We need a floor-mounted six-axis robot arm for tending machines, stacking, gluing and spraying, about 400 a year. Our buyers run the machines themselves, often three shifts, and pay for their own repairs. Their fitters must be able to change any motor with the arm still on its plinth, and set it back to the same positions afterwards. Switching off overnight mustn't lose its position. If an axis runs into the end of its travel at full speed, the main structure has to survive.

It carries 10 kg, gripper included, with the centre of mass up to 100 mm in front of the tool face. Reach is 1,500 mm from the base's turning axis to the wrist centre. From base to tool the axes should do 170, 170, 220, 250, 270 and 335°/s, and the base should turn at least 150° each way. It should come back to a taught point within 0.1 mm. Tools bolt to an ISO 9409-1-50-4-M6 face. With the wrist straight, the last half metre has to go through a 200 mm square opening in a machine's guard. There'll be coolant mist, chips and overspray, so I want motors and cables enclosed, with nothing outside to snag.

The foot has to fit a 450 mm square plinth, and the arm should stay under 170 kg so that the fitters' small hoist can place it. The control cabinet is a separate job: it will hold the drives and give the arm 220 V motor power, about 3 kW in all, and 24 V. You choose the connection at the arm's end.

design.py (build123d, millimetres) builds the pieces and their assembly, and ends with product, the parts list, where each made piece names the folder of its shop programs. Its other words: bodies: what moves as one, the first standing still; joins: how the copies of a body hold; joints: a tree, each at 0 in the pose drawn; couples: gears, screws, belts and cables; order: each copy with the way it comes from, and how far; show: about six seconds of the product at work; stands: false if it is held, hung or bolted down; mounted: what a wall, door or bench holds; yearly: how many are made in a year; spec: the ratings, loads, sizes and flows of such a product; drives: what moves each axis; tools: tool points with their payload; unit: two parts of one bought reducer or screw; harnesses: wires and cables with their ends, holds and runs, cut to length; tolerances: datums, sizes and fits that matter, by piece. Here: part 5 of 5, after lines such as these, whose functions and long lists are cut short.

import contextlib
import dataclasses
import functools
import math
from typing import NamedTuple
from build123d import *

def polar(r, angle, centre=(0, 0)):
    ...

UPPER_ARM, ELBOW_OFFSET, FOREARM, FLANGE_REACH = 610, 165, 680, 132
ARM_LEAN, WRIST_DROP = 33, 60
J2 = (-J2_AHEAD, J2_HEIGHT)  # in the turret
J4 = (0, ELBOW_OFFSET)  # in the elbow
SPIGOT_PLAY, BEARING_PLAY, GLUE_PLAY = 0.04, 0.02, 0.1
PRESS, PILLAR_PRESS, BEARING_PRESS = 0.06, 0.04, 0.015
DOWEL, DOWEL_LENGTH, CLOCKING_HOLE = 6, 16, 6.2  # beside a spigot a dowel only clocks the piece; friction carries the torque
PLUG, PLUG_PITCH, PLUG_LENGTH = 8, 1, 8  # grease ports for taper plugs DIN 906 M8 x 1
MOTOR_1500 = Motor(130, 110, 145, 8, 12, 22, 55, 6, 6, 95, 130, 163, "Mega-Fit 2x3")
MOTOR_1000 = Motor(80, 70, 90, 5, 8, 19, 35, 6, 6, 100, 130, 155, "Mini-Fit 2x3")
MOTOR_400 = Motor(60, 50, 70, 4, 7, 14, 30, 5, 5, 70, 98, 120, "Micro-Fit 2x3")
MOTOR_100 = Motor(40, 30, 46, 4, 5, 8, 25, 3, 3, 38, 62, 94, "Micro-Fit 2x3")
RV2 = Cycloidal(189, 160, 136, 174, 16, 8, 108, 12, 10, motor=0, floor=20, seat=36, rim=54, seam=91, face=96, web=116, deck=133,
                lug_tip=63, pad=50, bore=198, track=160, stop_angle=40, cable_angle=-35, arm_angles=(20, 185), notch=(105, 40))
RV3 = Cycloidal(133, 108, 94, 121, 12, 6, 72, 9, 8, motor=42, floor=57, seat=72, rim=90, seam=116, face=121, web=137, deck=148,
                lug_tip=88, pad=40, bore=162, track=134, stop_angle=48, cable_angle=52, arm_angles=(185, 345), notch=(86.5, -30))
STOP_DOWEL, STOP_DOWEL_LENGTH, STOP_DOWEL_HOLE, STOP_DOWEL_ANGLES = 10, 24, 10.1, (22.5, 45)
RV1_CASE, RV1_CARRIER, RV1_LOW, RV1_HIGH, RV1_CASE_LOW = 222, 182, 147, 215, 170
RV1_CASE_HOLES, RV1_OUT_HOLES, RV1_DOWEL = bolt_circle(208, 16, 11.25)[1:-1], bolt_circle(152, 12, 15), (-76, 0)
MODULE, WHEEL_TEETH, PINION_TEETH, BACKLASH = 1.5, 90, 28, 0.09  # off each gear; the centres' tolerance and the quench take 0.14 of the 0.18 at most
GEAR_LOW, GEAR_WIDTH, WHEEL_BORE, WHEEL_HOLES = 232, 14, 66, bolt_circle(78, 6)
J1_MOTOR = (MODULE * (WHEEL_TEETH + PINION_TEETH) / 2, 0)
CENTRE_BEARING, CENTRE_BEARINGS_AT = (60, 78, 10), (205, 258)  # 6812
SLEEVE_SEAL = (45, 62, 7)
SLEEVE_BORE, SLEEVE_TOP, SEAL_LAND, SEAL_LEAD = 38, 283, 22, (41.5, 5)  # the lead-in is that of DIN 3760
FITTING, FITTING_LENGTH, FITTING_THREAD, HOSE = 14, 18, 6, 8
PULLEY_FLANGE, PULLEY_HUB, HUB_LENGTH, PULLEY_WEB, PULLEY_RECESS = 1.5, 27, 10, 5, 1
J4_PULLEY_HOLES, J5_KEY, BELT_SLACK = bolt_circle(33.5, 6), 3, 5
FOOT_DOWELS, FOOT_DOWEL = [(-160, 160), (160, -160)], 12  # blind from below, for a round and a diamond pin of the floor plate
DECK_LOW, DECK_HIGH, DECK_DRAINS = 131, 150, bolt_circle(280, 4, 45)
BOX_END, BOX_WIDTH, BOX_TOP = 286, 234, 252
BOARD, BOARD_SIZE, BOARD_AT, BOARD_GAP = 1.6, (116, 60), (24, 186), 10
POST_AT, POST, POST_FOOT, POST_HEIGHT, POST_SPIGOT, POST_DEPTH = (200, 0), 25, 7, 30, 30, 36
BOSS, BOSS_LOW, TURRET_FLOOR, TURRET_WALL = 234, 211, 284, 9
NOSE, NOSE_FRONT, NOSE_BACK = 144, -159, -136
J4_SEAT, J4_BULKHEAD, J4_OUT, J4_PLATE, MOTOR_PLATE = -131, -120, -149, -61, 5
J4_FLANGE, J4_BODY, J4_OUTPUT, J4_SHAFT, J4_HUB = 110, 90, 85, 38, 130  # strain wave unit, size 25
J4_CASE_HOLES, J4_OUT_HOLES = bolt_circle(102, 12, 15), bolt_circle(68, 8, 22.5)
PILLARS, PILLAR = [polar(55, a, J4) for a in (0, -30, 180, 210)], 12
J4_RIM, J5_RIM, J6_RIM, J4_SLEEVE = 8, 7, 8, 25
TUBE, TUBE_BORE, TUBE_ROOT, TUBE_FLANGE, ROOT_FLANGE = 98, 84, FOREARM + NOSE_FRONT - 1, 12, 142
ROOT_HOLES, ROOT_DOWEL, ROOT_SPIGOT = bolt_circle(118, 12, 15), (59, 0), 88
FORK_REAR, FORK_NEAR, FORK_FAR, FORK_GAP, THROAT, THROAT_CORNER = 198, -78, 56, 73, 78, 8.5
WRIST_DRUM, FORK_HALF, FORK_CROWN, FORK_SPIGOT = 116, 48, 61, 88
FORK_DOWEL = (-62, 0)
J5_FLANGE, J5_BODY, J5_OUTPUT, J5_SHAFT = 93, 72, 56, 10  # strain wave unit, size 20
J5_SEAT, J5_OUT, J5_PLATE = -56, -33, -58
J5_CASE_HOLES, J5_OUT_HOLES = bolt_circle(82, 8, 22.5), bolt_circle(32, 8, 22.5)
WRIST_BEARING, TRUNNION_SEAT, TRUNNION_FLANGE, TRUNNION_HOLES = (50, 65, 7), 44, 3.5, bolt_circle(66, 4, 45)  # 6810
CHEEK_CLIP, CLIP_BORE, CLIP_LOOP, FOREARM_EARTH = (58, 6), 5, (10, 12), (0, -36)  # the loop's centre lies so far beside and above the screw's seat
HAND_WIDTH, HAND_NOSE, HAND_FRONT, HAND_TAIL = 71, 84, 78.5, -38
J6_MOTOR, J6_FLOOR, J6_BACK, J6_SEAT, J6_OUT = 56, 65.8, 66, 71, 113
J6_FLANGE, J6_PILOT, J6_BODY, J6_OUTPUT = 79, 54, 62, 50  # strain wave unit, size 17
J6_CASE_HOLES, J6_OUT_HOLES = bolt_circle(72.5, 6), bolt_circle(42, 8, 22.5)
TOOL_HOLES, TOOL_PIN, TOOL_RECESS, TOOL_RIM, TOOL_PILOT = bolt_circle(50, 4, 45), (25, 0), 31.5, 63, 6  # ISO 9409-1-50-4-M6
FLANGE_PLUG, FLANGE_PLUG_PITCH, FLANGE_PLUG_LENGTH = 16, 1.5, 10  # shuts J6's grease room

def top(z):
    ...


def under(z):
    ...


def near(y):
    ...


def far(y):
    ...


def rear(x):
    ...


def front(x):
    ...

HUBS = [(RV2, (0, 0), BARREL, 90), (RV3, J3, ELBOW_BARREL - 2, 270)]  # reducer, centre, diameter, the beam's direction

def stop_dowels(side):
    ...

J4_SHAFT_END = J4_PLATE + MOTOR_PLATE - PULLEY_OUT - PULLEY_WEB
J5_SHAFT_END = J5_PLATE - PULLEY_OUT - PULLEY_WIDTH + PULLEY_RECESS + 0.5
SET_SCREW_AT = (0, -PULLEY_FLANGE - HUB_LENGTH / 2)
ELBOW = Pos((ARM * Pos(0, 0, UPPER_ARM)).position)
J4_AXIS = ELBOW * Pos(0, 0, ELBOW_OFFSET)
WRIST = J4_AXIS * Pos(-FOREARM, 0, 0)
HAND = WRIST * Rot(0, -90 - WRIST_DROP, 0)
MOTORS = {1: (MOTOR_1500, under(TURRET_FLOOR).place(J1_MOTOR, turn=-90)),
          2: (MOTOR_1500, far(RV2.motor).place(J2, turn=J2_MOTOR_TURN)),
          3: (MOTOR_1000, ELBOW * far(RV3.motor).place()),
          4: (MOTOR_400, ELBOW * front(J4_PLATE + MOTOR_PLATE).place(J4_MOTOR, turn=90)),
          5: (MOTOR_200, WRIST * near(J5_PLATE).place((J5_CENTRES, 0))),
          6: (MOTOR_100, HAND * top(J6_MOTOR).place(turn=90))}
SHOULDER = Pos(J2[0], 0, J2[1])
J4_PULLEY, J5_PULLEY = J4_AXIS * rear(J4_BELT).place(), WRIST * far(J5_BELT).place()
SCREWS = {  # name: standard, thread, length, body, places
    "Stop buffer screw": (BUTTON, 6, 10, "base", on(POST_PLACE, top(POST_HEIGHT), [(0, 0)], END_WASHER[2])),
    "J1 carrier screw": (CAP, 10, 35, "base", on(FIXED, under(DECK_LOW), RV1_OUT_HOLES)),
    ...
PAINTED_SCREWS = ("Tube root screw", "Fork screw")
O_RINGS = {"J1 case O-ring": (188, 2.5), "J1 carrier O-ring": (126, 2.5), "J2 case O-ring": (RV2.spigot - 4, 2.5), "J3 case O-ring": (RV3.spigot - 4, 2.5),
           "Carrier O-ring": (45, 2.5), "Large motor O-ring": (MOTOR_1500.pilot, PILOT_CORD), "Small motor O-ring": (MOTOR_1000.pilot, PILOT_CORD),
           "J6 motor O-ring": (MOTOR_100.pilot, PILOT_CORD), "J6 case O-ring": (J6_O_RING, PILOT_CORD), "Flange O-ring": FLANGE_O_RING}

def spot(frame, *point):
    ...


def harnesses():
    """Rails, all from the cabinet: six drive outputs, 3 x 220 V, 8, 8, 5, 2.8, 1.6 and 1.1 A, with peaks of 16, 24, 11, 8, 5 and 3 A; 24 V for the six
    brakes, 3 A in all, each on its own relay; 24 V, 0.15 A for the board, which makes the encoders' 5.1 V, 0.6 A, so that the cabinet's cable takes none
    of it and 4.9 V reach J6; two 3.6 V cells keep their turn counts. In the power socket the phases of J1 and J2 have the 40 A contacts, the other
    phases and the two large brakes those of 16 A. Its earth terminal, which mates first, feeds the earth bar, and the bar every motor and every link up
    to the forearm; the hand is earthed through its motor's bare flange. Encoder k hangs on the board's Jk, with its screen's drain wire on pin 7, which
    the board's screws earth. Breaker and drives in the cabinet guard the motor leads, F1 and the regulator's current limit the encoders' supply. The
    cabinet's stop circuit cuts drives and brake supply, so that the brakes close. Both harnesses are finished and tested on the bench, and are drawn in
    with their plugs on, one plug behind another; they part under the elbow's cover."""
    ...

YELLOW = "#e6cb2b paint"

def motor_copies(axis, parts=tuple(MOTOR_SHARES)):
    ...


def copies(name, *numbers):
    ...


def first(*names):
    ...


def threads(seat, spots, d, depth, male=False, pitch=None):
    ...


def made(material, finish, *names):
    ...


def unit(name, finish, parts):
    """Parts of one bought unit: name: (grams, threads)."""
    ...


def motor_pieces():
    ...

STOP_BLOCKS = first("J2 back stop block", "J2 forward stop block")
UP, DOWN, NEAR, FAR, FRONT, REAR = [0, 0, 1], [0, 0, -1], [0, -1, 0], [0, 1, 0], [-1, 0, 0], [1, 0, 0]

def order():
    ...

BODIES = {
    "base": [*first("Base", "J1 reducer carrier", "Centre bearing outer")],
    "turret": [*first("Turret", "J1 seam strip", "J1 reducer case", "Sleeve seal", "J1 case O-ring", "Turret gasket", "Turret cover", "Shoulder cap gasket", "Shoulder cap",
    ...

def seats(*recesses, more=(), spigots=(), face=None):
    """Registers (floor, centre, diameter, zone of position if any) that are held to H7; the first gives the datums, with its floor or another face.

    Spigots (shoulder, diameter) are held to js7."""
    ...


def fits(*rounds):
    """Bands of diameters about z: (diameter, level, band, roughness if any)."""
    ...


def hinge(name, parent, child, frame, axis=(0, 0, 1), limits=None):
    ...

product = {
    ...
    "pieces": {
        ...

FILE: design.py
        **made("mild steel S235", "zinc steel", "J4 motor plate", "J5 motor plate", "Plug bracket"),
        **made("structural steel S355", "zinc steel", "Cable bracket", "J2 cable guide", "J3 cable guide"),
        **made("mild steel S235", YELLOW, "Connector plate"),
        **made("rubber NBR", "black rubber", "Connector gasket", "Turret gasket", "Shoulder cap gasket", "Shoulder hub gasket", "Elbow hub gasket", "Elbow cap gasket",
               "Elbow cover gasket", "Wrist gasket", "Hatch gasket", "Core hole gasket"),
        **made("FR4", "green plastic", "Encoder board"),
        **motor_pieces(),
        **unit("hollow cycloidal reducer RV-50C, 490 N m, with main bearings, seal and centre gear", "steel", {
            "J1 reducer case": (4200, []), "J1 reducer carrier": (10400, threads(under(RV1_LOW), RV1_OUT_HOLES, 10, 22)), "J1 centre gear": (750, threads(top(GEAR_LOW), WHEEL_HOLES, 5, 8))}),
        **unit("cycloidal reducer RV-80N, 101:1, 784 N m, with main bearings, seal, input gear and four dowel holes in its flange", "steel", {
            "J2 reducer case": (3100, []), "J2 reducer carrier": (6200, threads(far(RV2.face), RV2.out_holes(), 10, 22)), "J2 input gear": (260, [])}),
        **unit("cycloidal reducer RV-25N, 107.66:1, 245 N m, with main bearings, seal and input gear", "steel", {
            "J3 reducer case": (1300, []), "J3 reducer carrier": (2500, threads(far(RV3.face), RV3.out_holes(), 8, 17.6)), "J3 input gear": (170, [])}),
        **unit("hollow-shaft strain wave reducer size 25, 50:1, with crossed roller bearing and seals", "steel", {
            "J4 circular spline": (720, []), "J4 flexspline": (450, threads(front(J4_OUT), J4_OUT_HOLES, 5, 12)),
            "J4 wave generator": (330, threads(rear(J4_SHAFT_END), J4_PULLEY_HOLES, 3, 6))}),
        **unit("input-shaft strain wave reducer size 20, 50:1, with crossed roller bearing, seals and key", "steel", {
            "J5 circular spline": (580, []), "J5 flexspline": (260, threads(far(J5_OUT), J5_OUT_HOLES, 5, 11)),
            "J5 wave generator": (140, threads(near(J5_SHAFT_END), [(0, 0)], 4, 10))}),
        **unit("strain wave reducer size 17, 50:1, with crossed roller bearing and seal", "blackened steel", {
            "J6 circular spline": (400, []), "J6 flexspline": (200, threads(top(J6_OUT), J6_OUT_HOLES, 4, 9)), "J6 wave generator": (80, [])}),
        **unit("ball bearing 6812, 60 x 78 x 10", "steel", {"Centre bearing inner": (50, []), "Centre bearing outer": (55, [])}),
        **unit("sealed ball bearing 6810-2RS, 50 x 65 x 7", "steel", {"Wrist bearing inner": (24, []), "Wrist bearing outer": (28, [])}),
        "Wave washer": {"bought": "wave spring washer for a 65 mm bearing", "material": "spring steel", "finish": "steel", "grams": 2},  # 3 high when free, drawn flat
        "Sleeve seal": {"bought": "radial lip seal 45 x 62 x 7", "material": "rubber NBR", "finish": "black rubber", "grams": 14},
        **{name: {"bought": f"ORING {bore:g}x{cord}", "material": "rubber NBR"} for name, (bore, cord) in O_RINGS.items()},
        "J4 belt": {"bought": "toothed belt HTD 260-5M, 9 mm wide", "material": "rubber CR", "finish": "black rubber", "grams": 9},
        "J5 belt": {"bought": "toothed belt HTD 375-5M, 9 mm wide", "material": "rubber CR", "finish": "black rubber", "grams": 13},
        "Motor pulley": {"bought": "HTD pulley 20-5M-09, bored 14 H7, with keyway and M4 thread", "material": "steel", "finish": "blackened steel", "grams": 80,
                         "threads": threads(far(PULLEY_HUB / 2), [SET_SCREW_AT], 4, (PULLEY_HUB - MOTOR_400.shaft) / 2)},
        "J5 pulley": {"bought": "HTD pulley 24-5M-09 without hub, bored 10 H7, with keyway", "material": "steel", "finish": "blackened steel", "grams": 85},
        "Stop buffer": {"bought": "polyurethane buffer 28 x 48 x 23, bore 25, 90 Shore A", "material": "TPU", "finish": "black rubber", "grams": 21},
        "J1 seam strip": {"bought": "rubber strip NBR 14 x 2, 60 Shore A, cut to 1112 mm", "material": "rubber NBR", "finish": "black rubber", "grams": 36},
        "J2 stop pad": {"bought": "polyurethane buffer block 18 x 20 x 50 with a round nose, 75 Shore D", "material": "TPU", "finish": "black rubber", "grams": 21},
        "J3 stop pad": {"bought": "polyurethane buffer block 14 x 20 x 40 with a round nose, 70 Shore D", "material": "TPU", "finish": "black rubber", "grams": 13},
        "Lifting eye": {"bought": "eye bolt M10, stainless", "material": "stainless steel 304", "finish": "chrome", "grams": 60, "threads": threads(top(0), [(0, 0)], 10, 17, True)},
        "Power socket": {"bought": "heavy-duty modular bulkhead connector 16B, 400 V, crimped pins 6 x 40 A, 20 x 16 A and 8 x 10 A, with leading earth contact",
                         "material": "aluminium A380", "finish": "grey paint", "grams": 260},
        "Encoder socket": {"bought": "heavy-duty bulkhead connector 10B, screened housing, 24 crimped pins and earth contact", "material": "aluminium A380", "finish": "grey paint", "grams": 170},
        "Earth bar": {"bought": "earth terminal bar 9 x 9 x 90, 12 ways", "material": "brass C360", "finish": "brass", "grams": 52},
        "Battery holder": {"bought": "battery holder for 2 AA cells side by side, with spring clips, a Schottky diode for each cell, and leads", "material": "ABS", "finish": "black plastic", "grams": 16},
        "Encoder cell": {"bought": "lithium cell ER14505, 3.6 V 2.4 Ah, not rechargeable", "material": "steel", "finish": "green plastic", "grams": 18},
        "Board spacer": {"bought": "hexagon spacer M3 x 10, male and female", "material": "brass C360", "finish": "brass", "grams": 2,
                         "threads": threads(top(BOARD_GAP), [(0, 0)], 3, 6) + threads(top(0), [(0, 0)], 3, 4, True)},
        "Tie mount": {"bought": "screw-on cable tie mount for M4", "material": "PA6", "finish": "black plastic", "grams": 1},
        "Tie anchor": {"bought": "cable tie anchor 16 x 10 with M5 brass insert", "material": "PA6", "finish": "black plastic", "grams": 3, "threads": threads(under(0), [(0, 0)], 5, 7)},
        "Cable clip": {"bought": f"screw-on cable clip {CLIP_BORE} for M4", "material": "PA6", "finish": "black plastic", "grams": 1},
        **{f"Drain {name}": {"bought": f"push-in {kind} M8 x 1 for {HOSE} mm hose", "material": "brass C360", "finish": "nickel", "grams": grams,
                             "threads": threads(top(0), [(0, 0)], PLUG, FITTING_THREAD, True, PLUG_PITCH)} for name, kind, grams in (("elbow", "swivel elbow", 28), ("fitting", "fitting", 18))},
        "Flange plug": {"bought": "taper plug DIN 906 M16 x 1.5, coated with sealant", "material": "steel", "finish": "blackened steel", "grams": 13,
                        "threads": threads(top(0), [(0, 0)], FLANGE_PLUG, FLANGE_PLUG_LENGTH, True, FLANGE_PLUG_PITCH)},
        "Grease plug": {"bought": "taper plug DIN 906 M8 x 1, coated with sealant", "material": "steel", "finish": "zinc steel", "grams": 2,
                        "threads": threads(top(0), [(0, 0)], PLUG, PLUG_LENGTH, True, PLUG_PITCH)},
        **{f"Lock washer M{d}": {"bought": f"ribbed lock washer VS {d}", "material": "spring steel", "finish": "blackened steel", "grams": grams} for d, grams in ((6, 0.4), (8, 0.7))},
        "Shaft end washer": {"bought": "shaft end washer 6.6 x 28 x 2", "material": "steel", "finish": "blackened steel", "grams": 9},
        "Pulley washer": {"bought": "large washer ISO 7093 4.3 x 12 x 1", "material": "steel", "finish": "steel", "grams": 0.8},
        "Earth lock washer": {"bought": "serrated lock washer DIN 6798 A 4.3 for the earth lug", "material": "spring steel", "finish": "zinc steel", "grams": 0.2},
        "Dowel": {"bought": f"ISO2338 {DOWEL}x{DOWEL_LENGTH}"},
        "Flange dowel": {"bought": "ISO2338 4x10"},
        "Stop dowel": {"bought": f"hardened dowel pin ISO 8734 {STOP_DOWEL} x {STOP_DOWEL_LENGTH}", "material": "bearing steel 100Cr6", "finish": "steel", "grams": 14.7},
        **{f"Hardened washer M{d}": {"bought": f"ISO7089 M{d}", "finish": "blackened steel"} for d in (8, 10)},  # 300 HV
        "Washer M4": {"bought": "ISO7089 M4"},
        "Washer M6": {"bought": "ISO7089 M6"},
        **{name: {"bought": f"{standard} M{d}x{length}", "finish": YELLOW if name in PAINTED_SCREWS else "blackened steel"} for name, (standard, d, length, *_) in SCREWS.items()},
    },
    "bodies": {body: members + [copy for name, row in SCREWS.items() if row[3] == body for copy in copies(name)] for body, members in BODIES.items()},
    "joins": [
        ["J1 sleeve-1", "Base-1", "press"], ["J4 sleeve-1", "J4 hub-1", "press"], ["Stop post-1", "Base-1", "press"],
        ["Sleeve seal-1", "Turret-1", "press"],  # its rubber case, 0.25 over as sold, is drawn at the bore's size
        *([inner, "J1 centre gear-1", "press"] for inner in copies("Centre bearing inner", 1, 2)),
        *([copy, "Elbow housing-1", "press"] for copy in copies("J4 pillar", 1, 2, 3, 4)),
        # dowels are m6 in H7, tapped in and then shut in by the mating piece
        *([f"Dowel-{k}", host, "press"] for k, host in enumerate(first("J1 reducer carrier", "J2 reducer carrier", "J3 reducer carrier", "J4 hub", "Wrist fork"), 1)),
        ["Flange dowel-1", "J6 flexspline-1", "press"], *([copy, "J2 reducer case-1", "press"] for copy in copies("Stop dowel", 1, 2, 3, 4)),
        ["Flange collar-1", "J6 circular spline-1", "glue"],
        ["J1 seam strip-1", "Turret-1", "glue"],  # but for 60 mm at the zero notches
        ["Stop buffer-1", "Stop post-1", "glue"], *([f"J2 stop pad-{k}", block, "glue"] for k, block in enumerate(STOP_BLOCKS, 1)),
        *([copy, "Elbow housing-1", "glue"] for copy in copies("J3 stop pad", 1, 2)), *([copy, "Battery holder-1", "snap"] for copy in copies("Encoder cell", 1, 2)),
    ],
    "joints": [
        hinge("J1", "base", "turret", Pos(0, 0, RV1_HIGH), UP, [-165, 165]),
        hinge("J2", "turret", "upper arm", SHOULDER, FAR, [-95 - ARM_LEAN, 70 - ARM_LEAN]),
        hinge("J3", "upper arm", "elbow", ELBOW, FAR, [-85 + ARM_LEAN, 75 + ARM_LEAN]),
        hinge("J4", "elbow", "forearm", J4_AXIS * Pos(J4_OUT, 0, 0), FRONT, [-180, 180]),
        hinge("J5", "forearm", "hand", WRIST, FAR, [-115 + WRIST_DROP, 115 + WRIST_DROP]),
        hinge("J6", "hand", "flange", HAND * Pos(0, 0, J6_OUT), UP, [-360, 360]),
        hinge("j1 wheel", "turret", "j1 wheel", Pos(0, 0, GEAR_LOW)),
        hinge("j4 input", "elbow", "j4 input", J4_PULLEY, DOWN),
        hinge("j5 input", "forearm", "j5 input", J5_PULLEY),
        *(hinge(f"j{k} rotor", parent, f"j{k} rotor", MOTORS[k][1]) for k, parent in enumerate(("turret", "turret", "elbow", "elbow", "forearm", "hand"), 1)),
    ],
    "couples": [
        {"follows": "j1 wheel", "drive": "J1", "ratio": -32.54, "between": first("J1 centre gear", "J1 reducer carrier"), "unit": True},
        {"follows": "j1 rotor", "drive": "j1 wheel", "ratio": WHEEL_TEETH / PINION_TEETH, "between": first("J1 pinion", "J1 wheel")},
        {"follows": "j2 rotor", "drive": "J2", "ratio": 101, "between": first("J2 input gear", "J2 reducer carrier"), "unit": True},
        {"follows": "j3 rotor", "drive": "J3", "ratio": -107.66, "between": first("J3 input gear", "J3 reducer carrier"), "unit": True},
        {"follows": "j4 input", "drive": "J4", "ratio": -50, "between": first("J4 wave generator", "J4 flexspline"), "unit": True},
        {"follows": "j4 rotor", "drive": "j4 input", "between": ["Motor pulley-1", "J4 pulley-1"], "belt": "J4 belt-1"},
        {"follows": "j5 input", "drive": "J5", "ratio": -50, "between": first("J5 wave generator", "J5 flexspline"), "unit": True},
        {"follows": "j5 rotor", "drive": "j5 input", "between": ["Motor pulley-2", "J5 pulley-1"], "belt": "J5 belt-1"},
        {"follows": "j6 rotor", "drive": "J6", "ratio": -50, "between": first("J6 wave generator", "J6 flexspline"), "unit": True},
    ],
    # rated and peak: the lesser of what the reducer bears and what motor and gearing give, at about 80% (cycloidal) or 70% (strain wave)
    # rated torque holds up to the motor's rated speed; at their top speed, which is for strokes of a second, J1 and J2 have 404 N m without end
    "drives": [{"joint": f"J{k}", "by": motor_copies(k, ("stator", "rotor")), "rated": rated, "peak": peak, "speed": speed, "brake": True}
               for k, (rated, peak, speed) in enumerate([(490, 1225, 170), (580, 1730, 170), (245, 612, 220), (39, 98, 250), (25, 56, 270), (11, 34, 335)], 1)],
    "tools": [{"on": "Tool flange-1", "at": spot(HAND, 0, 0, FLANGE_REACH), "payload_kg": 10}],
    "tolerances": {
        "Base": seats((top(RV1_LOW), (0, 0), RV1_CARRIER), (top(BOX_TOP - POST_DEPTH), POST_AT, POST_SPIGOT), *((under(10), at, FOOT_DOWEL, 0.1) for at in FOOT_DOWELS),
                      more=[(SLEEVE_SEAL[0], DECK_LOW + 8, "JS7")]),
        "Turret": seats((under(RV1_HIGH), (0, 0), RV1_CASE), (top(CENTRE_BEARINGS_AT[1]), (0, 0), CENTRE_BEARING[1], 0.04), (top(TURRET_FLOOR - 6), J1_MOTOR, MOTOR_1500.pilot, 0.06),
                        (far(RV2.floor), J2, RV2.spigot), (far(RV2.motor + 2), J2, MOTOR_1500.pilot)),
        "Upper arm": seats(*((near(rv.face), centre, rv.carrier) for rv, centre, *_ in HUBS)),
        "Elbow housing": seats((far(RV3.floor), (0, 0), RV3.spigot), (far(RV3.motor + 1), (0, 0), MOTOR_1000.pilot, 0.03), (front(J4_BULKHEAD), J4, J4_BODY)),
        "Wrist fork": seats((near(J5_SEAT + 10), (0, 0), J5_BODY), (far(FORK_GAP / 2), (0, 0), WRIST_BEARING[0] + 4, 0.03),
                            (rear(FORK_REAR - 4), (0, 0), FORK_SPIGOT), (rear(FORK_REAR - 4), FORK_DOWEL, DOWEL, 0.1), face=near(J5_SEAT).point((J5_BODY / 2 + 2, 0))),
        "Tilting housing": seats((top(J6_FLOOR), (0, 0), J6_PILOT), (top(J6_MOTOR + 2), (0, 0), MOTOR_100.pilot, 0.03), (near(J5_OUT), (0, 0), J5_OUTPUT, 0.05),
                                 (far(HAND_WIDTH / 2 - WRIST_BEARING[2]), (0, 0), WRIST_BEARING[1], 0.05)),
        "Tool flange": seats((top(FLANGE_REACH - TOOL_PILOT), (0, 0), TOOL_RECESS), more=[(TOOL_RIM, FLANGE_REACH - 3, "h8"), (J6_OUTPUT, J6_OUT - 1, "H7")]),
        "J1 sleeve": fits((SLEEVE_SEAL[0] + PRESS, 8, "js7"), (SLEEVE_SEAL[0], SLEEVE_TOP - DECK_LOW - SEAL_LAND / 2, "h8", 0.4)),
        "Stop post": fits((POST_SPIGOT + PILLAR_PRESS, -POST_DEPTH / 2, "js7")),
        "J4 sleeve": fits((J4_SLEEVE + PRESS, 8, "js7")),
        "J4 hub": seats((top(J4_OUT - NOSE_FRONT + 1), (0, 0), J4_OUTPUT), (under(4), ROOT_DOWEL, DOWEL, 0.1), more=[(J4_SLEEVE, 4, "JS7"), (ROOT_SPIGOT - SPIGOT_PLAY, -2, "js7")]),
        "Forearm tube": seats((rear(TUBE_ROOT - 4), (0, 0), ROOT_SPIGOT), (rear(TUBE_ROOT - 4), ROOT_DOWEL, CLOCKING_HOLE, 0.1), (front(FORK_REAR + 4), FORK_DOWEL, CLOCKING_HOLE, 0.1),
                              spigots=[(front(FORK_REAR), FORK_SPIGOT - SPIGOT_PLAY)], face=rear(TUBE_ROOT).point((0, ROOT_SPIGOT / 2 + 5))),
        **{f"J2 {name} stop block": seats(*((under(5), at, STOP_DOWEL_HOLE, *zone) for at, zone in zip(stop_dowels(side), ((), (0.05,)))),
                                          face=under(0).point(polar(RV2.bore / 2 - 2, side * STOP_DOWEL_ANGLES[0]))) for name, side in (("back", -1), ("forward", 1))},
        "J4 pillar": fits((PILLAR + PILLAR_PRESS, 4, "js7")),
        "J5 trunnion": fits((WRIST_BEARING[0] - BEARING_PLAY, -12, "js7"), (WRIST_BEARING[0] + 4 - SPIGOT_PLAY, -4, "js7")),
        "J4 pulley": fits((J4_SHAFT, 2, "H7")),
    },
    "harnesses": harnesses(),
    "order": order(),
    "show": [{"move": {"J1": -50, "J2": -50, "J3": 35, "J5": -15}, "seconds": 1.1},
             {"move": {"J2": -85, "J3": 45, "J5": 10, "J6": 90}, "seconds": 0.9},
             {"move": {"J2": -30, "J3": 40, "J5": -40}, "seconds": 0.8},
             {"move": {"J1": 120, "J4": 180, "J5": 70, "J6": -180}, "seconds": 1.6},
             {"move": {"J2": -65, "J3": 65, "J5": 60}, "seconds": 0.8},
             {"move": {"J1": 0, "J2": 0, "J3": 0, "J4": 0, "J5": 0, "J6": 0}, "seconds": 1.4}],
    "stands": False,
    "mounted": ["Base-1"],
    # 220 V from the cabinet's drives; the watts are an estimate of the most that the six draw together
    "spec": {"grams": 150000, "volts": 220, "watts": 3000, "mates": [["Tool flange-1", "PCD 50"]]},
}
